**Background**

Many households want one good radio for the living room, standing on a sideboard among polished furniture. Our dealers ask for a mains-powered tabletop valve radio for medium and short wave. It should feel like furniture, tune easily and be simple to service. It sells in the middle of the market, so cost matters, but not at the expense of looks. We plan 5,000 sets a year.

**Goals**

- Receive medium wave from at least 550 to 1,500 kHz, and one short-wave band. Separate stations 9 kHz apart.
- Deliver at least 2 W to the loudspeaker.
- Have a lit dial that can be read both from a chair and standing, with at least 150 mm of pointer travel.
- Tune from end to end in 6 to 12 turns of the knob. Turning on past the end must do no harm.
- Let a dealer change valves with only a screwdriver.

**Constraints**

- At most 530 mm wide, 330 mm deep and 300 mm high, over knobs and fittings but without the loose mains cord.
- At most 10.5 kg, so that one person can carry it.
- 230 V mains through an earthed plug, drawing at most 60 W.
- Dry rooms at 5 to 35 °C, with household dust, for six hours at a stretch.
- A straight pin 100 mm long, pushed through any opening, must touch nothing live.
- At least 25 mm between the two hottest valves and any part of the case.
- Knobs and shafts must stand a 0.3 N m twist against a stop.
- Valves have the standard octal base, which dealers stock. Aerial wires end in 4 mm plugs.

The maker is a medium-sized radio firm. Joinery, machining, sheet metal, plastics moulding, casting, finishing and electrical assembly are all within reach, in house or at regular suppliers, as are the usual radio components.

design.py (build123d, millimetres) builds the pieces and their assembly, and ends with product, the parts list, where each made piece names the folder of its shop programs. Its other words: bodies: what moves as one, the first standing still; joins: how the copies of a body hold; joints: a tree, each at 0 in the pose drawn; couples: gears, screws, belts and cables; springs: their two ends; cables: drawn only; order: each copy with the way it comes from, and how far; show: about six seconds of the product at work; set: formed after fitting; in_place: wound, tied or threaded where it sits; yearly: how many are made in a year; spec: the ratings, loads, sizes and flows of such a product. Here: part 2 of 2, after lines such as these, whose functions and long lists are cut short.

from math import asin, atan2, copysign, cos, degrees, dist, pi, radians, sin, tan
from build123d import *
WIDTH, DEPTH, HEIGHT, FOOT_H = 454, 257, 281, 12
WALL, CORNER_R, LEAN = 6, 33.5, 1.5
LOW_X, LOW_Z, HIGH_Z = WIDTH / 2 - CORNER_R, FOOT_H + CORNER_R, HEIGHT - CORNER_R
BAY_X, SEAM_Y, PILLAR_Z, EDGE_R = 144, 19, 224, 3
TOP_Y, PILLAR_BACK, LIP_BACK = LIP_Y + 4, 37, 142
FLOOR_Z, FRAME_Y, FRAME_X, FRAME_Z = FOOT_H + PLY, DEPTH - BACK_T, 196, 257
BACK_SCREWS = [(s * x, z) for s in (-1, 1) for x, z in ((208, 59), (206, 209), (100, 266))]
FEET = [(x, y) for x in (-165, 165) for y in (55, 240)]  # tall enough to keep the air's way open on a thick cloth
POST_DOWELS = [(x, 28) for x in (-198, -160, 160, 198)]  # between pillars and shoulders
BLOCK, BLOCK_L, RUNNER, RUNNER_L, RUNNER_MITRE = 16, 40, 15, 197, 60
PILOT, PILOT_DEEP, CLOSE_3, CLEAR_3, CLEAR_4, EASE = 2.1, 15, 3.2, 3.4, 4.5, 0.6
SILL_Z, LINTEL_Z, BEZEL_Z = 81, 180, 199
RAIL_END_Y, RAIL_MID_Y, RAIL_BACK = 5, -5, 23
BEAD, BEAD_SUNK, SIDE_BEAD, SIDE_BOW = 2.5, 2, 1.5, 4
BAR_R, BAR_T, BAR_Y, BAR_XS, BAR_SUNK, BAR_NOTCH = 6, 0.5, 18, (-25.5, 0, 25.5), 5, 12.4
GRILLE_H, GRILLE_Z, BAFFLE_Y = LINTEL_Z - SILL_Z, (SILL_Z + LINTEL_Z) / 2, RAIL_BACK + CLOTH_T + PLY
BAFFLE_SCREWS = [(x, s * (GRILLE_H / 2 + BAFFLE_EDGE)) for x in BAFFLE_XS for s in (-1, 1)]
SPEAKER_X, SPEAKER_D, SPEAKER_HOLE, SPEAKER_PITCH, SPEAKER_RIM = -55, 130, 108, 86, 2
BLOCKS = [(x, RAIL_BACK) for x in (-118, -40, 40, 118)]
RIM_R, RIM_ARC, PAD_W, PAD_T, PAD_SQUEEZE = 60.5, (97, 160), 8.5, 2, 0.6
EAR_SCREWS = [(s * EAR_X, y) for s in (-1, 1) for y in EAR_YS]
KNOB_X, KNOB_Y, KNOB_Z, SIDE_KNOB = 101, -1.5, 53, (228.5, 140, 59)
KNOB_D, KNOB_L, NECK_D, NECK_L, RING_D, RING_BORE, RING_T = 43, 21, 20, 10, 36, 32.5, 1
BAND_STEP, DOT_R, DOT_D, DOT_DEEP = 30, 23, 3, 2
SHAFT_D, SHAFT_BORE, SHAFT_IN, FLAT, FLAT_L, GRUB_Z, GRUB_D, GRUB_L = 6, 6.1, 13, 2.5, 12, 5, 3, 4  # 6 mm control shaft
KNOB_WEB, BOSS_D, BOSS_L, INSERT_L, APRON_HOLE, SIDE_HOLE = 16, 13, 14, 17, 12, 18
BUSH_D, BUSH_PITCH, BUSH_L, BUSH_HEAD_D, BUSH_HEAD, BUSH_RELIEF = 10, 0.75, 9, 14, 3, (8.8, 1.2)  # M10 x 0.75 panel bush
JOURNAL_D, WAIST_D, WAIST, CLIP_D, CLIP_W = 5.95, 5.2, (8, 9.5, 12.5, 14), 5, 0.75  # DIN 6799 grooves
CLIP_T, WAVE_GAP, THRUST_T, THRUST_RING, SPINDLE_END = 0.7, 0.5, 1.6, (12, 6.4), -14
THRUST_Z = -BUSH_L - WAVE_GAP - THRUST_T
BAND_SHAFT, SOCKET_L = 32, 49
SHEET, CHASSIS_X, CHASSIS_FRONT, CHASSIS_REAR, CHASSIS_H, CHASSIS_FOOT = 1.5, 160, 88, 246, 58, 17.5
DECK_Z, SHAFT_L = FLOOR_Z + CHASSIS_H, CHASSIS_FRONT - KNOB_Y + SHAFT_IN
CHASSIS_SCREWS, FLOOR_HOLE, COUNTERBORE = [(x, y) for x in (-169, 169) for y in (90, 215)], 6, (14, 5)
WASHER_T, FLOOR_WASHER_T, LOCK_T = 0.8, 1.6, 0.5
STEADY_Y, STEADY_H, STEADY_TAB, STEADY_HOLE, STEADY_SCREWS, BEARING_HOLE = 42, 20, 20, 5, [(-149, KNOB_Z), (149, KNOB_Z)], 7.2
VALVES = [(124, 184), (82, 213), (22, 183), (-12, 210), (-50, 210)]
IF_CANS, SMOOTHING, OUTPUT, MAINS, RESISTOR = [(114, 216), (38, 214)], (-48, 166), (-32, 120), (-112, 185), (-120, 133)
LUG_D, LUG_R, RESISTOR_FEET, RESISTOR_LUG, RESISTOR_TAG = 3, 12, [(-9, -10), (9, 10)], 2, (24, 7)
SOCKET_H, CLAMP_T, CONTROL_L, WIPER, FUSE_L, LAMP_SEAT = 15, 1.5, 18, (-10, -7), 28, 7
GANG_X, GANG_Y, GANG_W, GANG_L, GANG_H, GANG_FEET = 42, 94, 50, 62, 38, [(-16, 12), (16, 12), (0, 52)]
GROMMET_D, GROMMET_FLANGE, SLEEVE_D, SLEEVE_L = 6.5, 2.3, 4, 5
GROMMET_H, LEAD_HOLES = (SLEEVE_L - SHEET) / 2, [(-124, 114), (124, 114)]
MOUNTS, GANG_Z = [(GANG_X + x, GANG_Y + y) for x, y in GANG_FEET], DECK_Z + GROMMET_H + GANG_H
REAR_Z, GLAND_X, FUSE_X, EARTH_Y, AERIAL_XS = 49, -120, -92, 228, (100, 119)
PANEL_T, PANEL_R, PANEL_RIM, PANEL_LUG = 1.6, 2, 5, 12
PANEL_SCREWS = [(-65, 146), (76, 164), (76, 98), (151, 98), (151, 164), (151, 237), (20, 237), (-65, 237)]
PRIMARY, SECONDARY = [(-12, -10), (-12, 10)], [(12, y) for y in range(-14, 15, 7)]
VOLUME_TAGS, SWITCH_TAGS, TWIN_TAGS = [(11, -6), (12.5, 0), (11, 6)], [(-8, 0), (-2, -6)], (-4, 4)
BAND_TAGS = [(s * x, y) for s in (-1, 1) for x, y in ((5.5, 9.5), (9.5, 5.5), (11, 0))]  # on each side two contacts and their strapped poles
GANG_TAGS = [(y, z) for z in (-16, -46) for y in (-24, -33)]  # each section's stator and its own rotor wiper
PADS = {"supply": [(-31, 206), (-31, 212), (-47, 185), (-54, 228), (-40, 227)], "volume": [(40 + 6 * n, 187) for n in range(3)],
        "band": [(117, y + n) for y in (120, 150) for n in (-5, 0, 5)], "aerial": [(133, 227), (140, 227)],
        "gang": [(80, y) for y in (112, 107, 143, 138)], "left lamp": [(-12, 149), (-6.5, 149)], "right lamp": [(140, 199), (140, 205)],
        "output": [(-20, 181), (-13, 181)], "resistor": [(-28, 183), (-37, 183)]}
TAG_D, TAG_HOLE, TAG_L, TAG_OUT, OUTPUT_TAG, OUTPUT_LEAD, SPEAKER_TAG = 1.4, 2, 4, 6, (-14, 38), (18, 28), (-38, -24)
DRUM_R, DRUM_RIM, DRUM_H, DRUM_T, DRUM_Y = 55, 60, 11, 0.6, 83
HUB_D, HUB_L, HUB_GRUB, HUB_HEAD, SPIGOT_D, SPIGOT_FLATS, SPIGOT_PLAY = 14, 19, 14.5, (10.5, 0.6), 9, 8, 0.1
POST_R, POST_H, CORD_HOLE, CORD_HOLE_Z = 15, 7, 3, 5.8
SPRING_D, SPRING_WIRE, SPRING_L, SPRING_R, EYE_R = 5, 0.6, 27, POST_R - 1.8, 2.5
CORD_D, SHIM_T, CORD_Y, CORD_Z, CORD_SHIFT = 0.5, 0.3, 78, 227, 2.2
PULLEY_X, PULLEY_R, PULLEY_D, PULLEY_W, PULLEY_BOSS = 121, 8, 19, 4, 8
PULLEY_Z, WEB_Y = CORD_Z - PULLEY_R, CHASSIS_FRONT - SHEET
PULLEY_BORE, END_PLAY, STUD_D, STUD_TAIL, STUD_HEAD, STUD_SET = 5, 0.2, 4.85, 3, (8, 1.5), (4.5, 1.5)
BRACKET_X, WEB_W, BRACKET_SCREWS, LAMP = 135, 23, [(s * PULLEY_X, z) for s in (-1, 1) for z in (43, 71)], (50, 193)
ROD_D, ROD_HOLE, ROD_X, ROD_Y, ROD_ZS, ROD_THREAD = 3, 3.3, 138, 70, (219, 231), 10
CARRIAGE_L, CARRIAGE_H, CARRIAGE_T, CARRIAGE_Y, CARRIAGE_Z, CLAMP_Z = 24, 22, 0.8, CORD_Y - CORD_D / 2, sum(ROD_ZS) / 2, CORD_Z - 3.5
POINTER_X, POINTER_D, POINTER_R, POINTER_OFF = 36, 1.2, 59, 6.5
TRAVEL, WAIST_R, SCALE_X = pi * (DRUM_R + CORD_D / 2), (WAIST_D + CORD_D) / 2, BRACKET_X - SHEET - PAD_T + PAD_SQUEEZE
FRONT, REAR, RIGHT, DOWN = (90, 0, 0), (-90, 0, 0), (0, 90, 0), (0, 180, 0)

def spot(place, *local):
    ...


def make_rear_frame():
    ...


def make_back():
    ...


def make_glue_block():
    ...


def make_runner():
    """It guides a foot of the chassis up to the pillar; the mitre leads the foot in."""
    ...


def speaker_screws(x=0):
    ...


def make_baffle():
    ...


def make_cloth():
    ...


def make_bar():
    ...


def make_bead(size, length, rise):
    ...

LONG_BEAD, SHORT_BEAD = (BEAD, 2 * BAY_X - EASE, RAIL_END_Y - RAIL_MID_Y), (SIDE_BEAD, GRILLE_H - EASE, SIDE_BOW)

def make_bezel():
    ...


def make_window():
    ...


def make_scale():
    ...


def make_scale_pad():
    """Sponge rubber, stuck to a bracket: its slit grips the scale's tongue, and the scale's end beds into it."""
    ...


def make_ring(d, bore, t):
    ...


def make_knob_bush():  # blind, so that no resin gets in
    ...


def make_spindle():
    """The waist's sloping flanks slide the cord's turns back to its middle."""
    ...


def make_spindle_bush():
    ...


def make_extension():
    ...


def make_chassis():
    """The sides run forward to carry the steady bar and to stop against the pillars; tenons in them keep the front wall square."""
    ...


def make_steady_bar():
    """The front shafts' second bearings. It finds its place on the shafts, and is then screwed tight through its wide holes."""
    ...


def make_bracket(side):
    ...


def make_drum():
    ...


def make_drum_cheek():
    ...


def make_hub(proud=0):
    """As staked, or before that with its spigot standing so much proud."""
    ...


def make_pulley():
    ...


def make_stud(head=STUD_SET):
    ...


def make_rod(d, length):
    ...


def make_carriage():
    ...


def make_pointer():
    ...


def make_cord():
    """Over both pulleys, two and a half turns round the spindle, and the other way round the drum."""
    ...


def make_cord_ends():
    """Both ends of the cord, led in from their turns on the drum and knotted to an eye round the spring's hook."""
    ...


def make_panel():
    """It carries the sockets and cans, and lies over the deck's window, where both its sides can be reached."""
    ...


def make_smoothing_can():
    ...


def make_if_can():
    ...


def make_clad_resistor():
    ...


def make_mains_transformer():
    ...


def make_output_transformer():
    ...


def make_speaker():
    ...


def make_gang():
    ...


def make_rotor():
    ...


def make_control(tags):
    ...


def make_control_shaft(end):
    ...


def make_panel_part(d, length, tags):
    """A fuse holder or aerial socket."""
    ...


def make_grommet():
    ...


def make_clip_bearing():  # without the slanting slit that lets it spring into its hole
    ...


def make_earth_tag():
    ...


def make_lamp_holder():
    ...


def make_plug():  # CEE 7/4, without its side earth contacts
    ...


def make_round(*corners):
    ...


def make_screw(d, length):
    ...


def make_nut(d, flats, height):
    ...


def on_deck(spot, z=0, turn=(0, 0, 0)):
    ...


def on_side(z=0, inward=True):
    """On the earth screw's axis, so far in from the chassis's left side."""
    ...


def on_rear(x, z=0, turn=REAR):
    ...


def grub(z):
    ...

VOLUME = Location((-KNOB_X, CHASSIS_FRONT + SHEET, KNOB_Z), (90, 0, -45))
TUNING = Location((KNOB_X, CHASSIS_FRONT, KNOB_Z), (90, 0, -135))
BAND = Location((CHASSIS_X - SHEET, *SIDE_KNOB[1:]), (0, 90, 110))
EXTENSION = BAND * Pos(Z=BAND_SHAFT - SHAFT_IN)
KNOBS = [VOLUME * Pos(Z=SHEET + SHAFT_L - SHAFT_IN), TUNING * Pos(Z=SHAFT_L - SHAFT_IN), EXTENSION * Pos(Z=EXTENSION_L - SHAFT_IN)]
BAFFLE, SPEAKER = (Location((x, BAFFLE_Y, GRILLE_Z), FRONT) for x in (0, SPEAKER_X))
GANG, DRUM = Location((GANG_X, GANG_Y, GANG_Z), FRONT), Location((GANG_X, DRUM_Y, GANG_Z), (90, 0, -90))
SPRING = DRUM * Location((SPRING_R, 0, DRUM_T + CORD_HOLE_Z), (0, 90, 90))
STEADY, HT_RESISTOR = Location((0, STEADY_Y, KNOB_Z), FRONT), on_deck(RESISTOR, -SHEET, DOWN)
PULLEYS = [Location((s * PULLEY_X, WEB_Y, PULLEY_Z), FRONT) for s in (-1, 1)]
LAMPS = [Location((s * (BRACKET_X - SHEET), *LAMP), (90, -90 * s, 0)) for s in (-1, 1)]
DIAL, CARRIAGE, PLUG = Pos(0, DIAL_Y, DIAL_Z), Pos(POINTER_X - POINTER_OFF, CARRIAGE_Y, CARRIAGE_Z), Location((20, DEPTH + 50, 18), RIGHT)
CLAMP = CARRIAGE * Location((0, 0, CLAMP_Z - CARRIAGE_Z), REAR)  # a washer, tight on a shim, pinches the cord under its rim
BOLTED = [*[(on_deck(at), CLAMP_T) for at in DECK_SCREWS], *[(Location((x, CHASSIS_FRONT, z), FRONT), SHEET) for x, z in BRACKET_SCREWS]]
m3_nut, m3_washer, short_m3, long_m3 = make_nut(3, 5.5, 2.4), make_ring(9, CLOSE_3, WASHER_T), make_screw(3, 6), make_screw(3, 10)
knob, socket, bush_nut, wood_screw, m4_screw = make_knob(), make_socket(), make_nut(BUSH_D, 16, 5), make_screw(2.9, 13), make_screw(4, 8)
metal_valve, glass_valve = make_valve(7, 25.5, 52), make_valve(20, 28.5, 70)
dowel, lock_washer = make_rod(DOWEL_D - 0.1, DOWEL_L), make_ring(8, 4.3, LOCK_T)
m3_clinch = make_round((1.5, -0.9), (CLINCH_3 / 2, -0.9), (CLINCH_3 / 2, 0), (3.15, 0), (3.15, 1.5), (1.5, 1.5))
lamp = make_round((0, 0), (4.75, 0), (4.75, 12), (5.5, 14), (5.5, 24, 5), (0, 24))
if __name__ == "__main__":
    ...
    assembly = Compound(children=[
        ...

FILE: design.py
        *[Pos(x, y, PILLAR_Z) * dowel for x, y in POST_DOWELS],  # Dowel
        *[Plane((s * (LOW_X - RUNNER / 2), PILLAR_BACK, FLOOR_Z + RUNNER / 2), (0, 1, 0), (0, 0, -s)).location * make_runner() for s in (-1, 1)],  # Runner
        *[Pos(x, y, FLOOR_Z) * make_glue_block() for x, y in BLOCKS],  # Corner block

        Location((0, FRAME_Y, 0), FRONT) * make_rear_frame(),  # Rear frame-1
        Location((0, DEPTH, 0), FRONT) * make_back(),  # Back-1
        *[Pos(x, y, FOOT_H) * make_round((0, 0), (10, 0), (8.4, -FOOT_H), (0, -FOOT_H)) for x, y in FEET],  # Foot
        BAFFLE * make_baffle(),  # Baffle-1
        BAFFLE * make_cloth(),  # Grille cloth-1
        SPEAKER * make_speaker(),  # Loudspeaker-1
        *[Pos(x, BAR_Y, GRILLE_Z) * make_bar() for x in BAR_XS],  # Grille bar
        *[Pos(0, RAIL_END_Y + BEAD_SUNK - BEAD / 2, z) * make_bead(*LONG_BEAD) for z in (SILL_Z - BEAD / 2, LINTEL_Z + BEAD / 2)],  # Long border
        *[Location((s * (BAY_X - SIDE_BEAD / 2), RAIL_END_Y + 0.5, GRILLE_Z), RIGHT) * make_bead(*SHORT_BEAD) for s in (-1, 1)],  # Short border
        Location() * make_bezel(),  # Bezel-1
        DIAL * make_window(),  # Window-1
        DIAL * make_scale(),  # Scale-1
        *[DIAL * Pos(X=s * (BRACKET_X - SHEET - PAD_T / 2)) * make_scale_pad() for s in (-1, 1)],  # Scale pad
        *[at * knob for at in KNOBS],  # Knob
        *[at * make_knob_bush() for at in KNOBS],  # Knob insert
        *[at * Pos(Z=KNOB_L - RING_T / 2) * make_ring(RING_D, RING_BORE, RING_T) for at in KNOBS],  # Knob ring
        EXTENSION * make_extension(),  # Shaft extension-1
        EXTENSION * Pos(Z=SOCKET_L - WALL) * make_ring(SIDE_HOLE - 0.1, BOSS_D, WALL),  # Felt bush-1
        Pos(Z=DECK_Z) * make_chassis(),  # Chassis-1
        STEADY * make_steady_bar(),  # Steady bar-1
        *[STEADY * Pos(X=s * KNOB_X) * make_clip_bearing() for s in (-1, 1)],  # Clip bearing
        Location() * make_bracket(-1),  # Left bracket-1
        Location() * make_bracket(1),  # Right bracket-1
        TUNING * make_spindle(),  # Spindle-1
        TUNING * make_spindle_bush(),  # Spindle bush-1
        *[TUNING * Pos(Z=z) * make_ring(11, CLIP_D, CLIP_T) for z in (THRUST_Z - CLIP_T, BUSH_HEAD)],  # E-clip
        TUNING * Pos(Z=THRUST_Z) * make_ring(*THRUST_RING, THRUST_T),  # Thrust washer-1
        TUNING * Pos(Z=THRUST_Z + THRUST_T) * make_ring(*THRUST_RING, WAVE_GAP + 0.2),  # Wave washer-1
        DRUM * Pos(Z=DRUM_T) * make_drum(),  # Drum-1
        DRUM * make_drum_cheek(),  # Drum cheek-1
        DRUM * make_hub(),  # Drum hub-1
        SPRING * make_ring(SPRING_D, SPRING_D - 2 * SPRING_WIRE, SPRING_L),  # Cord spring-1
        Location((0, CORD_Y, 0), FRONT) * make_cord(),  # Dial cord-1
        SPRING * make_cord_ends(),  # Cord ends-1

        *[at * Pos(Z=END_PLAY) * make_pulley() for at in PULLEYS],  # Pulley
        *[at * make_stud() for at in PULLEYS],  # Pulley stud
        *[Location((0, ROD_Y, z), RIGHT) * make_rod(ROD_D, 2 * ROD_X) for z in ROD_ZS],  # Guide rod
        CARRIAGE * make_carriage(),  # Carriage-1
        DIAL * Pos(X=POINTER_X) * make_pointer(),  # Pointer-1
        Pos(Z=DECK_Z) * make_panel(),  # Wiring panel-1
        *[on_deck(at, PANEL_T) * socket for at in VALVES],  # Valve socket
        on_deck(VALVES[0], PANEL_T + SOCKET_H) * metal_valve,  # Converter valve-1
        on_deck(VALVES[1], PANEL_T + SOCKET_H) * metal_valve,  # IF valve-1
        on_deck(VALVES[2], PANEL_T + SOCKET_H) * metal_valve,  # Detector valve-1
        on_deck(VALVES[3], PANEL_T + SOCKET_H) * glass_valve,  # Output valve-1

        on_deck(VALVES[4], PANEL_T + SOCKET_H) * glass_valve,  # Rectifier valve-1
        *[on_deck(at, PANEL_T) * make_if_can() for at in IF_CANS],  # IF transformer
        on_deck(SMOOTHING, PANEL_T) * make_smoothing_can(),  # Smoothing capacitor-1
        HT_RESISTOR * make_clad_resistor(),  # Smoothing resistor-1
        on_deck(MAINS) * make_mains_transformer(),  # Mains transformer-1
        on_deck(OUTPUT) * make_output_transformer(),  # Output transformer-1
        GANG * make_gang(),  # Tuning capacitor-1
        GANG * Rot(Z=-90) * make_rotor(),  # Capacitor rotor-1
        VOLUME * make_control(VOLUME_TAGS + SWITCH_TAGS),  # Volume control-1
        VOLUME * make_control_shaft(SHEET + SHAFT_L),  # Volume shaft-1
        BAND * make_control(BAND_TAGS),  # Band switch-1
        BAND * make_control_shaft(BAND_SHAFT),  # Band shaft-1
        *[at * make_lamp_holder() for at in LAMPS],  # Lamp holder
        *[at * Pos(Z=LAMP_SEAT) * lamp for at in LAMPS],  # Dial lamp
        on_rear(FUSE_X) * make_panel_part(12, FUSE_L, [(x, 0) for x in TWIN_TAGS]),  # Fuse holder-1
        *[on_rear(x) * make_panel_part(BUSH_D, BUSH_L, [(0, 0)]) for x in AERIAL_XS],  # Aerial socket
        on_rear(GLAND_X) * make_round((3.2, -8), (6, -8), (6, 0), (8.4, 0), (8.4, 22, 4), (3.2, 22)),  # Cord gland-1
        on_side(SHEET) * make_earth_tag(),  # Earth tag-1
        on_side(inward=False) * m4_screw,  # Earth screw-1
        on_side(SHEET + 2 * LOCK_T) * make_nut(4, 7, 3.2),  # Earth nut-1
        PLUG * make_plug(),  # Mains plug-1
        *[on_deck(at) * make_grommet() for at in MOUNTS],  # Grommet
        *[Location((x, WEB_Y, z), FRONT) * make_grommet() for x, z in LEAD_HOLES],  # Grommet
        *[on_deck(at, GROMMET_H, DOWN) * make_ring(SLEEVE_D, CLOSE_3, SLEEVE_L) for at in MOUNTS],  # Sleeve
        *[on_deck(at, -SHEET, DOWN) * m3_clinch for at in PANEL_SCREWS],  # Small clinch nut
        *[Location((x, STEADY_Y + 2 * SHEET, z), REAR) * m3_clinch for x, z in STEADY_SCREWS],  # Small clinch nut
        *[on_deck(at, SHEET - CHASSIS_H) * make_round((2, -0.9), (2.7, -0.9), (2.7, 0), (3.95, 0), (3.95, 2), (2, 2)) for at in CHASSIS_SCREWS],  # Clinch nut
        *[Location((x, y, FOOT_H + COUNTERBORE[1]), DOWN) * make_ring(12, 4.3, FLOOR_WASHER_T) for x, y in CHASSIS_SCREWS],  # Floor washer
        *[Location((x, y, FOOT_H + COUNTERBORE[1] - FLOOR_WASHER_T), DOWN) * make_screw(4, 14) for x, y in CHASSIS_SCREWS],  # Floor screw
        *[at * Pos(Z=SHEET) * bush_nut for at in (VOLUME, BAND, TUNING * Rot(DOWN), *[on_rear(x, 0, FRONT) for x in AERIAL_XS])],  # Bush nut
        *[on_rear(x, -SHEET, FRONT) * make_nut(12, 18, 6) for x in (GLAND_X, FUSE_X)],  # Lock nut
        *[at * grub(z) * make_round((0, 0), (GRUB_D / 2, 0), (GRUB_D / 2, -GRUB_L), (0, -GRUB_L)) for at, z in zip([*KNOBS, EXTENSION, DRUM], [GRUB_Z] * 4 + [HUB_GRUB])],  # Grub screw
        *[at * Pos(Z=t) * m4_screw for at, t in BOLTED],  # Chassis screw
        *[at * Location((0, 0, -SHEET), DOWN) * lock_washer for at, _ in BOLTED],  # Lock washer
        on_side(SHEET + LOCK_T) * lock_washer,  # Lock washer
        *[at * Location((0, 0, -SHEET - LOCK_T), DOWN) * make_nut(4, 7, 3.2) for at, _ in BOLTED],  # Chassis nut
        *[Location((x, y, BEZEL_Z), DOWN) * wood_screw for x, y in EAR_SCREWS],  # Wood screw
        *[Location((x, DEPTH, z), REAR) * wood_screw for x, z in BACK_SCREWS],  # Wood screw
        *[SPEAKER * Location((x, y, -SPEAKER_RIM), DOWN) * wood_screw for x, y in speaker_screws()],  # Wood screw
        *[BAFFLE * Location((x, y, 0), DOWN) * make_screw(2.9, 25) for x, y in BAFFLE_SCREWS],  # Baffle screw
        *[on_deck(at, PANEL_T) * short_m3 for at in PANEL_SCREWS],  # Short screw
        *[at * Location((0, 0, -SHEET), DOWN) * short_m3 for at in LAMPS],  # Short screw
        CLAMP * Pos(Z=SHIM_T + WASHER_T) * short_m3,  # Short screw
        *[STEADY * Pos(x, 0, WASHER_T) * short_m3 for x, _ in STEADY_SCREWS],  # Short screw
        *[on_deck(at, -SHEET - GROMMET_H - WASHER_T, DOWN) * long_m3 for at in MOUNTS],  # Long screw
        DRUM * Pos(POST_R, 0, POST_H) * long_m3,  # Long screw
        *[HT_RESISTOR * Pos(*at, RESISTOR_LUG) * long_m3 for at in RESISTOR_FEET],  # Long screw
        *[on_deck(at, -SHEET - GROMMET_H, DOWN) * m3_washer for at in MOUNTS],  # Washer
        CLAMP * Pos(Z=SHIM_T) * m3_washer,  # Washer
        *[STEADY * Pos(X=x) * m3_washer for x, _ in STEADY_SCREWS],  # Washer
        CLAMP * make_ring(6, 3.1, SHIM_T),  # Shim-1
        *[HT_RESISTOR * Location((*at, -SHEET), DOWN) * m3_nut for at in RESISTOR_FEET],  # Nut
        *[Location((s * x, ROD_Y, z), (0, s * way, 0)) * m3_nut for x, way in ((BRACKET_X - SHEET, -90), (BRACKET_X, 90)) for s in (-1, 1) for z in ROD_ZS],  # Nut
        CLAMP * Location((0, 0, -CARRIAGE_T), DOWN) * m3_nut,  # Nut
        DRUM * Pos(POST_R, 0, 2 * DRUM_T) * m3_nut,  # Nut
        DRUM * Location((POST_R, 0, 0), DOWN) * m3_nut,  # Nut
    ])


def lead(colour, *points, d=1.2):
    ways = [Vector(b) - Vector(a) for a, b in zip(points[:1] + points, points[1:] + points[-1:])]
    return {"d": d, "finish": f"{colour} rubber", "through": [["cabinet", point, way.normalized()] for point, way in zip(points, ways)]}


def to_pad(colour, pad, *points, under=True):
    z = DECK_Z if under else DECK_Z + PANEL_T
    return lead(colour, *points, (*pad, z + (-6 if under else 3)), (*pad, z), d=1)


def wiring():
    def tag(place, x, y, z):
        return spot(place, x, y, z), spot(place, x, y, z - 5)

    end, inlet = -CONTROL_L - TAG_OUT, tag(on_rear(GLAND_X), 0, 0, -12)
    fuse, switch = [tag(on_rear(FUSE_X), x, 0, -FUSE_L - TAG_OUT) for x in TWIN_TAGS], [tag(VOLUME, *at, end) for at in SWITCH_TAGS]
    primary = [tag(on_deck(MAINS), *at, -TAG_OUT)[::-1] for at in PRIMARY]
    # The mains cord is 2 m long and drawn short
    yield lead("brown", spot(PLUG, 0, 0, 0), spot(PLUG, 0, 0, -20), (-70, DEPTH + 60, 5), spot(on_rear(GLAND_X), 0, 0, 35), spot(on_rear(GLAND_X), 0, 0, 22), inlet[0], d=6)
    yield lead("brown", *inlet, *fuse[0][::-1], d=2)
    yield lead("brown", *fuse[1], *switch[1][::-1], d=2)
    yield lead("brown", *switch[0], *primary[0], d=2)
    yield lead("blue", *inlet, *primary[1], d=2)
    yield lead("green", *inlet, spot(on_rear(GLAND_X), -8, 8, -55), spot(on_side(), 0, 40, 12), spot(on_side(), 0, 16, 5), spot(on_side(SHEET), 0, 10, LOCK_T), d=2)
    for at, pad in zip(SECONDARY, PADS["supply"]):
        yield to_pad("red", pad, *tag(on_deck(MAINS), *at, -TAG_OUT))
    for s, pad in zip((-1, 1), PADS["resistor"]):
        x, z = RESISTOR_TAG
        yield to_pad("red", pad, *[spot(HT_RESISTOR, s * (x + out), back, z + back / 2) for out, back in ((0, 0), (4, 2), (0, 18))])
    for n, (at, pad) in enumerate(zip(VOLUME_TAGS, PADS["volume"])):  # screen and cores of one screened lead, drawn side by side
        yield to_pad("grey", pad, *tag(VOLUME, *at, end), (-70, 132 + n, 44), (25, 160 + n, 54))
    for at, pad in zip(BAND_TAGS, PADS["band"]):
        yield to_pad("yellow", pad, *tag(BAND, *at, end))
    for x, pad in zip(AERIAL_XS, PADS["aerial"]):
        yield to_pad("white", pad, *tag(on_rear(x), 0, 0, -BUSH_L - TAG_OUT))
    for at, pad in zip(GANG_TAGS, PADS["gang"]):
        yield to_pad("white", pad, *[spot(GANG, GANG_W / 2 + out, *at) for out in (3, 7)], under=False)
    for x, pad in zip(TWIN_TAGS, PADS["output"]):
        y, z = OUTPUT_LEAD
        yield to_pad("red", pad, *[spot(on_deck(OUTPUT), x, y + out, z) for out in (0, 8)], (pad[0], pad[1] - 8, DECK_Z + 22), under=False)
    routes = {"left lamp": [(-80, 136, DECK_Z + 8), (-50, 144, DECK_Z + 7), (-18, 144, DECK_Z + 7)], "right lamp": [(148, 112, DECK_Z + 9), (148, 190, DECK_Z + 9)]}
    for (x, level), place, (name, route) in zip(LEAD_HOLES, LAMPS, routes.items()):
        for z, pad in zip(TWIN_TAGS, PADS[name]):
            down = [spot(place, 0, -TAG_OUT - drop, LAMP_SEAT + z) for drop in (2, 10)]
            yield to_pad("black", pad, *down, *[(x, WEB_Y + y, level) for y in (-12, -3, 4, 10)], *route, under=False)
    # The speaker's lead is 500 long, so that the chassis plays on the bench; its loop is drawn back along the left wall as the chassis goes in.
    loop = [(-100, 62), (-175, 62), (-205, 100), (-205, 175), (-190, 195), (-175, 175), (-165, 125), (-70, 97)]
    for x in TWIN_TAGS:
        y, z = OUTPUT_TAG
        yield lead("black", *tag(SPEAKER, x, *SPEAKER_TAG), *[(*at, DECK_Z + 7 + x / 4) for at in loop], spot(on_deck(OUTPUT), x, y - 8, z), spot(on_deck(OUTPUT), x, y, z))


def thread(d, pitch, start, end, male=True):
    return {"male": male, "d": d, "pitch": pitch, "from": start, "to": end}


def cross_thread(z):
    return [thread(GRUB_D, 0.5, (SHAFT_BORE / 2, 0, z), (BOSS_D / 2, 0, z), False)]


def unit(name, material, finish, grams, *threads):
    return {"bought": name, "material": material, "finish": finish, "grams": grams, "threads": threads}


def some(name, first, last=None):
    """The copies 1 to first, or first to last."""
    return [f"{name}-{n}" for n in (range(first, last + 1) if last else range(1, first + 1))]


def put(way, *copies, travel=60):
    return {"put": copies, "from": way, "travel": travel}


def group(name, *steps):
    return {"group": name, "steps": steps}


MADE = {
    ("plywood", "walnut"): ["Shell", "Floor", "Rear frame"],
    ("walnut", "walnut"): ["Left pillar", "Right pillar", "Left shoulder", "Right shoulder", "Lip", "Apron", "Upper rail"],
    ("plywood", "plywood"): ["Baffle"],
    ("beech", "beech"): ["Corner block", "Runner"],
    ("foam", "black rubber"): ["Scale pad"],
    ("card", "#6b4f35 card"): ["Back"],
    ("fabric", "#d8cca8 fabric"): ["Grille cloth"],
    ("bakelite", "#a8966c paint"): ["Bezel"],
    ("bakelite", "#2b1a12 plastic"): ["Knob"],
    ("acrylic", "clear"): ["Window"],
    ("acrylic", "#f2ead0 plastic"): ["Scale"],
    ("brass C260", "brass"): ["Grille bar", "Long border", "Short border", "Knob ring", "Carriage", "Drum hub"],
    ("brass C260", "#701510 paint"): ["Pointer"],
    ("brass C360", "brass"): ["Knob insert", "Shaft extension", "Spindle bush", "Pulley"],
    ("mild steel S235", "zinc steel"): ["Chassis", "Steady bar", "Left bracket", "Right bracket"],
    ("steel DC01", "zinc steel"): ["Drum", "Drum cheek"],
    ("free-cutting steel 11SMnPb30", "blackened steel"): ["Spindle"],
    ("stainless steel 304", "stainless steel"): ["Guide rod"],
    ("cold-heading steel C10C", "zinc steel"): ["Pulley stud"],
    ("spring steel", "steel"): ["Cord spring"],
    ("FR4", "green plastic"): ["Wiring panel"],
}
THREADS = {"Knob insert": cross_thread(GRUB_Z), "Shaft extension": cross_thread(GRUB_Z), "Drum hub": cross_thread(HUB_GRUB),
           "Spindle bush": [thread(BUSH_D, BUSH_PITCH, (0, 0, -1), (0, 0, -BUSH_L))],
           "Guide rod": [thread(3, 0.5, (0, 0, s * (ROD_X - ROD_THREAD)), (0, 0, s * ROD_X)) for s in (-1, 1)]}
STANDARD = {"E-clip": "DIN6799 5", "Cord gland": "GLAND M12", "Earth screw": "ISO7045 M4x8", "Earth nut": "ISO4032 M4",
            "Small clinch nut": "CLINCH M3", "Clinch nut": "CLINCH M4", "Floor screw": "ISO7045 M4x14", "Grub screw": "ISO4026 M3x4",
            "Bush nut": "ISO4035 M10x0.75", "Lock nut": "ISO4035 M12x1.5", "Chassis screw": "ISO7045 M4x8", "Chassis nut": "ISO4032 M4",
            "Wood screw": "TAPPING 2.9x13", "Baffle screw": "TAPPING 2.9x25", "Thrust washer": "ISO7089 M6",
            "Short screw": "ISO7045 M3x6", "Long screw": "ISO7045 M3x10", "Nut": "ISO4032 M3"}
BUSH = thread(BUSH_D, BUSH_PITCH, (0, 0, 0), (0, 0, BUSH_L))
TWIN_GANG = "twin air variable capacitor 2 x 12-420 pF, stops at 180 degrees"
POT = "potentiometer 500k log with 250 V 2 A mains switch, long 6 mm shaft"
WAFER = "rotary wafer switch 4-pole 2-way, ball detent, 6 mm shaft"
UNITS = {
    "Dowel": unit("beech dowel 8 x 32", "beech", "beech", 1),
    "Loudspeaker": unit("loudspeaker 130 mm 4 ohm 5 W", "steel", "dark grey paint", 480),
    "Dial cord": {**unit("braided dial cord 0.5 mm", "nylon cord", "black plastic", 0.3), "flexible": True},
    "Cord ends": {**unit("braided dial cord 0.5 mm", "nylon cord", "black plastic", 0.01), "flexible": True},  # one open length with the dial cord
    "Valve socket": unit("octal valve socket for board mounting", "bakelite", "#3a2416 plastic", 12),
    "Converter valve": unit("vacuum tube 6SA7, heater 6.3 V 0.3 A", "steel", "black paint", 35),
    "IF valve": unit("vacuum tube 6SK7, heater 6.3 V 0.3 A", "steel", "black paint", 35),
    "Detector valve": unit("vacuum tube 6SQ7, heater 6.3 V 0.3 A", "steel", "black paint", 35),
    "Output valve": unit("vacuum tube 6V6GT, heater 6.3 V 0.45 A", "glass", "clear", 35),
    "Rectifier valve": unit("vacuum tube 6X5GT, heater 6.3 V 0.6 A", "glass", "clear", 32),
    "IF transformer": unit("IF transformer 455 kHz, double tuned, for board mounting", "aluminium", "aluminium", 25),
    "Smoothing capacitor": unit("can capacitor 32 + 32 uF 450 V for board mounting", "aluminium", "aluminium", 35),
    "Smoothing resistor": unit("aluminium-clad wirewound resistor 820 ohm 25 W", "aluminium", "aluminium", 14),
    "Mains transformer": unit("mains transformer 230 V 50 W, 250-0-250 V 70 mA, 6.3 V 3 A, with thermal fuse", "steel", "black paint", 1500),
    "Output transformer": unit("output transformer 5k to 4 ohm 4 W, with primary leads", "steel", "zinc steel", 320),
    "Tuning capacitor": unit(TWIN_GANG, "steel", "zinc steel", 180, *[thread(3, 0.5, (x, -GANG_H, -y), (x, 6 - GANG_H, -y), False) for x, y in GANG_FEET]),
    "Capacitor rotor": unit(TWIN_GANG, "aluminium", "aluminium", 45),
    "Volume control": unit(POT, "steel", "zinc steel", 35, BUSH),
    "Volume shaft": unit(POT, "steel", "steel", 25),
    "Band switch": unit(WAFER, "bakelite", "#3a2416 plastic", 30, BUSH),
    "Band shaft": unit(WAFER, "steel", "steel", 9),
    "Lamp holder": unit("lamp holder E10", "bakelite", "black plastic", 4, thread(3, 0.5, (0, 0, 0), (0, 0, LAMP_SEAT - 1), False),
                        thread(9.5, 1.81, (0, 0, LAMP_SEAT + 10), (0, 0, LAMP_SEAT), False)),
    "Dial lamp": unit("bulb E10 6.3 V 0.3 A", "glass", "clear", 2, thread(9.5, 1.81, (0, 0, 12), (0, 0, 0))),
    "Fuse holder": unit("panel fuse holder with 5 x 20 fuse T 315 mA 250 V", "bakelite", "black plastic", 10, thread(12, 1.5, (0, 0, 0), (0, 0, -10))),
    "Aerial socket": unit("insulated panel socket 4 mm", "bakelite", "black plastic", 4, thread(BUSH_D, BUSH_PITCH, (0, 0, 0), (0, 0, -BUSH_L))),
    "Earth tag": unit("toothed solder tag M4", "brass", "brass", 0.2),
    "Mains plug": unit("earthed mains plug 250 V", "bakelite", "#2b1a12 plastic", 45),
    "Clip bearing": {**unit("slit nylon clip bearing, 6 mm bore, for a 7.2 hole in 1.5 sheet", "PA6", "black plastic", 0.1), "flexible": True},
    "Wave washer": {**unit("wave washer 12 x 6.4 x 0.15, single bow, 1.4 high when free, 8 N at 0.5", "spring steel", "steel", 0.1), "flexible": True},  # drawn flat
    "Felt bush": unit("felt ring 18 x 13 x 6", "felt", "#3a2416 felt", 0.3),
    "Foot": unit("rubber foot 20 x 12", "rubber", "black rubber", 4),
    "Grommet": unit("rubber grommet for a 6.5 mm hole", "rubber", "black rubber", 1),
    "Sleeve": unit("brass spacer 4 x 3.2 x 5", "brass", "brass", 0.2),
    "Washer": unit("large washer 9 x 3.2 x 0.8", "steel", "zinc steel", 0.35),
    "Floor washer": unit("thick washer 12 x 4.3 x 1.6", "steel", "zinc steel", 0.8),
    "Lock washer": unit("serrated lock washer 8 x 4.3 x 0.5", "spring steel", "zinc steel", 0.15),

    "Shim": unit("shim washer 6 x 3 x 0.3", "steel", "steel", 0.05),
}

UP, UNDER, FORE, AFT, PORT, STARBOARD = (0, 0, 1), (0, 0, -1), (0, -1, 0), (0, 1, 0), (-1, 0, 0), (1, 0, 0)
TUBES = [f"{kind} valve-1" for kind in ("Converter", "IF", "Detector", "Output", "Rectifier")]
PILLARS, SHOULDERS, RAILS = ["Left pillar-1", "Right pillar-1"], ["Left shoulder-1", "Right shoulder-1"], ["Apron-1", "Upper rail-1"]
ON_PANEL = [*some("Valve socket", 5), *some("IF transformer", 2), "Smoothing capacitor-1"]
SLIDE = [-TRAVEL / 2 - POINTER_X, TRAVEL / 2 - POINTER_X]
TUNE = [degrees(x / WAIST_R) for x in SLIDE]


def knob_set(n):
    return [f"{name}-{n}" for name in ("Knob", "Knob insert", "Knob ring", "Grub screw")]


def hinge(name, place, axis, **more):
    return {"name": name, "type": "hinge", "on": "cabinet", "moves": name, "at": place.position, "axis": axis, **more}


product = {
    "name": "Tabletop valve radio",
    "yearly": 5000,
    "pieces": {**{name: {"folder": name.lower().replace(" ", "_"), "material": material, "finish": finish, "threads": THREADS.get(name, []), "set": name in ("Drum hub", "Pulley stud")}
                  for (material, finish), names in MADE.items() for name in names},
               **{name: {"bought": size} for name, size in STANDARD.items()}, **UNITS},

    "bodies": {"cabinet": ["Shell-1"],
               "volume": ["Volume shaft-1", *knob_set(1)],
               "tuning": ["Spindle-1", *some("E-clip", 2), "Thrust washer-1", *knob_set(2)],
               "band": ["Band shaft-1", "Shaft extension-1", "Grub screw-4", *knob_set(3)],
               "drum": ["Capacitor rotor-1", "Drum-1", "Drum cheek-1", "Drum hub-1", "Grub screw-5", "Long screw-4", "Nut-12", "Nut-13", "Cord spring-1", "Cord ends-1"],
               "pointer": ["Carriage-1", "Pointer-1", "Short screw-11", "Washer-4", "Shim-1", "Nut-11"],
               "left pulley": ["Pulley-1"], "right pulley": ["Pulley-2"]},
    "joins": [*[["Shell-1", piece, "glue"] for piece in (*PILLARS, *SHOULDERS, "Lip-1", "Floor-1", "Rear frame-1", "Felt bush-1")],
              *[["Floor-1", piece, "glue"] for piece in ("Apron-1", *some("Corner block", 4), *some("Runner", 2), *some("Foot", 4))],
              *[[bar, rail, "glue"] for bar in some("Grille bar", 3) for rail in RAILS],
              *[[f"Dowel-{n + 1}", piece, "glue"] for n in range(6) for piece in (PILLARS[n // 3], RAILS[n % 3 // 2])],
              *[[f"Dowel-{n + 7}", piece, "glue"] for n in range(4) for piece in (PILLARS[n // 2], SHOULDERS[n // 2])],
              *[[block, "Apron-1", "glue"] for block in some("Corner block", 4)], *[[shoulder, "Lip-1", "glue"] for shoulder in SHOULDERS],
              # Borders, rings, cloth and window take an elastic cement.
              *[[a, b, "glue"] for a, b in (*zip(PILLARS, SHOULDERS), *zip(RAILS + PILLARS, some("Long border", 2) + some("Short border", 2)),
                                            ("Scale pad-1", "Left bracket-1"), ("Scale pad-2", "Right bracket-1"),
                                            *zip(some("Knob ring", 3), some("Knob", 3)), ("Grille cloth-1", "Baffle-1"), ("Window-1", "Bezel-1"))],
              *[[knob, insert, "overmould"] for knob, insert in zip(some("Knob", 3), some("Knob insert", 3))],
              *[[piece, "Chassis-1", "press"] for piece in some("Small clinch nut", 10) + some("Clinch nut", 4)],
              *[[tube, socket, "press"] for tube, socket in zip(TUBES, some("Valve socket", 5))],  # spring contacts grip the pins, and the valves pull out
              *[[bearing, "Steady bar-1", "snap"] for bearing in some("Clip bearing", 2)],
              *[[piece, "Wiring panel-1", "solder"] for piece in ON_PANEL],
              ["Pulley stud-1", "Left bracket-1", "stake"], ["Pulley stud-2", "Right bracket-1", "stake"],
              ["Drum hub-1", "Drum cheek-1", "stake"], ["Pointer-1", "Carriage-1", "solder"], ["Cord ends-1", "Cord spring-1", "tie"]],
    "joints": [hinge("volume", VOLUME, AFT, range=[0, 300], holds_by=["Volume control-1", "Volume shaft-1"]),  # the first 30 degrees close the mains switch
               hinge("band", BAND, PORT, range=[0, BAND_STEP], holds_by=["Band switch-1", "Band shaft-1"]),
               # Past the capacitor's stops the cord slips and the knob turns on
               hinge("tuning", TUNING, AFT, range=TUNE, holds_by=["Wave washer-1", "Thrust washer-1"]),
               hinge("drum", DRUM, FORE, range=[180 * x / TRAVEL for x in SLIDE], holds_by=["Tuning capacitor-1", "Capacitor rotor-1"]),  # by bearing and wiper friction
               hinge("left pulley", PULLEYS[0], AFT), hinge("right pulley", PULLEYS[1], AFT),
               {"name": "pointer", "type": "slide", "on": "cabinet", "moves": "pointer", "at": (POINTER_X, ROD_Y, CARRIAGE_Z), "axis": STARBOARD, "range": SLIDE}],
    # The cord is no endless belt: both its ends hang on the spring in the drum, and the carriage is clamped to its top run
    "couples": [{"follows": "drum", "drive": "tuning", "between": ["Drum-1", "Spindle-1"], "belt": "Dial cord-1", "crossed": True, "ratio": pi * WAIST_R / TRAVEL},
                {"follows": "left pulley", "drive": "tuning", "between": ["Pulley-1", "Spindle-1"], "belt": "Dial cord-1", "ratio": WAIST_R / PULLEY_R},
                {"follows": "right pulley", "drive": "tuning", "between": ["Pulley-2", "Spindle-1"], "belt": "Dial cord-1", "ratio": WAIST_R / PULLEY_R},
                {"follows": "pointer", "drive": "right pulley", "between": ["Carriage-1", "Pulley-2"], "belt": "Dial cord-1", "ratio": radians(PULLEY_R)}],
    "springs": [{"copy": "Cord spring-1", "from": ["drum", spot(SPRING, 0, 0, 0)], "to": ["drum", spot(SPRING, 0, 0, SPRING_L)]}],
    "cables": list(wiring()),
    "order": [
        {"put": PILLARS[:1]}, put(STARBOARD, *some("Dowel", 3)), put(STARBOARD, *RAILS), put(STARBOARD, *some("Dowel", 4, 6)), put(STARBOARD, PILLARS[1]),
        put(UP, *some("Dowel", 7, 10)), put(UP, *SHOULDERS), put(UNDER, "Floor-1"), put(UP, *some("Corner block", 4), *some("Runner", 2)),
        # Once that has set, the shell goes on with its sides sprung clear of the glue, and is cramped down
        put(AFT, "Shell-1", travel=300), put(FORE, "Lip-1"), put(AFT, "Rear frame-1"), put(STARBOARD, "Felt bush-1"),
        put(UNDER, *some("Foot", 4)), put(FORE, *some("Long border", 2)), put(FORE, *some("Short border", 2)), put(AFT, *some("Grille bar", 3), travel=300),
        group("bezel", {"put": ["Bezel-1"]}, put(UNDER, "Window-1")), {"put": ["@bezel"], "path": [(0, 100, 0), (0, 0, -20), (0, 200, 0)]}, put(UNDER, *some("Wood screw", 4)),
        # The cloth is wrapped round the baffle's ends
        group("baffle", {"put": ["Baffle-1"]}, put(FORE, "Grille cloth-1"), put(AFT, "Loudspeaker-1"), put(AFT, *some("Wood screw", 11, 14))),
        put(AFT, "@baffle", travel=300), put(AFT, *some("Baffle screw", 4)),
        group("drum", {"put": ["Drum hub-1"]}, put(AFT, "Drum-1"), put(AFT, "Drum cheek-1"),
              put(FORE, "Nut-12"), put(FORE, "Cord spring-1"), put(FORE, "Long screw-4"), put(AFT, "Nut-13")),
        *[group(f"{side} bracket", {"put": [f"{side} bracket-1"]}, put(FORE, f"Pulley-{n}"), put(FORE, f"Pulley stud-{n}", f"Grommet-{3 + n}"),
                put(inward, f"Lamp holder-{n}"), put(outward, f"Short screw-{8 + n}"), put(inward, f"Dial lamp-{n}"))
          for n, side, inward, outward in ((1, "Left", STARBOARD, PORT), (2, "Right", PORT, STARBOARD))],
        # The carriage's clamp is tightened later, when the cord is strung and the pointer set
        group("dial", {"put": ["Carriage-1"]}, put(FORE, "Pointer-1"), put(AFT, "Shim-1"), put(AFT, "Washer-4"), put(AFT, "Short screw-11"), put(FORE, "Nut-11"),
              put(PORT, *some("Guide rod", 2), "Scale-1", travel=300), put(PORT, *some("Nut", 3, 4), "Scale pad-1"), put(STARBOARD, *some("Nut", 5, 6), "Scale pad-2"),
              put(PORT, "@Left bracket"), put(STARBOARD, "@Right bracket"), put(PORT, *some("Nut", 7, 8)), put(STARBOARD, *some("Nut", 9, 10))),
        group("panel", {"put": ["Wiring panel-1"]}, put(UP, *ON_PANEL)),
        group("steady", {"put": ["Steady bar-1"]}, put(FORE, *some("Clip bearing", 2))),
        group("chassis", {"put": ["Chassis-1"]}, put(UP, *some("Clinch nut", 4), *some("Grommet", 3)),
              put(UNDER, *some("Small clinch nut", 8)), put(AFT, *some("Small clinch nut", 9, 10), travel=20),
              put(UNDER, "Smoothing resistor-1"), put(UNDER, *some("Long screw", 5, 6)), put(UP, *some("Nut", 2)),
              put(UP, *some("Sleeve", 3), "Mains transformer-1", "Output transformer-1"),
              put(UP, *some("Chassis screw", 6)), put(UNDER, *some("Lock washer", 6)), put(UNDER, *some("Chassis nut", 6)),
              put(UP, "Tuning capacitor-1", "Capacitor rotor-1"), put(UNDER, *some("Washer", 3)), put(UNDER, *some("Long screw", 3)),
              put(AFT, "Volume control-1", "Volume shaft-1", travel=110), put(PORT, "Band switch-1", "Band shaft-1", "Earth screw-1"),
              put(FORE, "Bush nut-1", "Spindle bush-1", travel=120), put(STARBOARD, "Bush nut-2", "Earth tag-1"), put(AFT, "Bush nut-3"),
              put(STARBOARD, "Lock washer-11"), put(STARBOARD, "Earth nut-1"),
              put(FORE, "Spindle-1"), put(AFT, "Wave washer-1"), put(AFT, "Thrust washer-1"), put(-TUNING.x_axis.direction, *some("E-clip", 2), travel=12),
              put(AFT, "Cord gland-1", "Fuse holder-1", *some("Aerial socket", 2)), put(FORE, *some("Lock nut", 2), *some("Bush nut", 4, 5)),
              put(UP, "@panel"), put(UP, *some("Short screw", 8)),
              put(FORE, "@drum"), put(UNDER, "Grub screw-5", travel=12), put(FORE, "@dial"),
              put(FORE, *some("Chassis screw", 7, 10)), put(AFT, *some("Lock washer", 7, 10), travel=20), put(AFT, *some("Chassis nut", 7, 10), travel=20),
              {"put": ["Dial cord-1"], "in_place": "wound"}, {"put": ["Cord ends-1"], "in_place": "tied"},
              put(FORE, "@steady"), put(FORE, *some("Washer", 5, 6)), put(FORE, *some("Short screw", 12, 13)), put(UP, *TUBES)),
        put(AFT, "@chassis", travel=300), put(UNDER, *some("Floor washer", 4)), put(UNDER, *some("Floor screw", 4)), put(STARBOARD, "Shaft extension-1"),
        # Each knob is moulded round its insert
        *[step for n, way in ((1, FORE), (2, FORE), (3, STARBOARD)) for step in (
            group(f"knob {n}", {"put": [f"Knob insert-{n}"]}, put(way, f"Knob-{n}"), put(way, f"Knob ring-{n}")), put(way, f"@knob {n}"))],
        *[put(at.x_axis.direction, screw, travel=12) for at, screw in zip([*KNOBS, EXTENSION], some("Grub screw", 4))],
        put(AFT, "Back-1"), put(AFT, *some("Wood screw", 5, 10)), put(AFT, "Mains plug-1")],
    "show": [{"move": {"volume": 160}, "seconds": 1}, {"light": True, "seconds": 0.5}, {"move": {"tuning": TUNE[0]}, "seconds": 2},
             {"move": {"band": BAND_STEP}, "seconds": 0.5}, {"move": {"tuning": TUNE[1]}, "seconds": 2.5}],
    "spec": {"volts": 230, "watts": 45, "grams": 9390, "hot": dict(zip(TUBES, (70, 70, 60, 150, 140))),  # the envelopes; the bases stay cooler
             "work": [{"drive": "tuning", "by": "finger", "out": "pointer", "travel": 174}]},
}
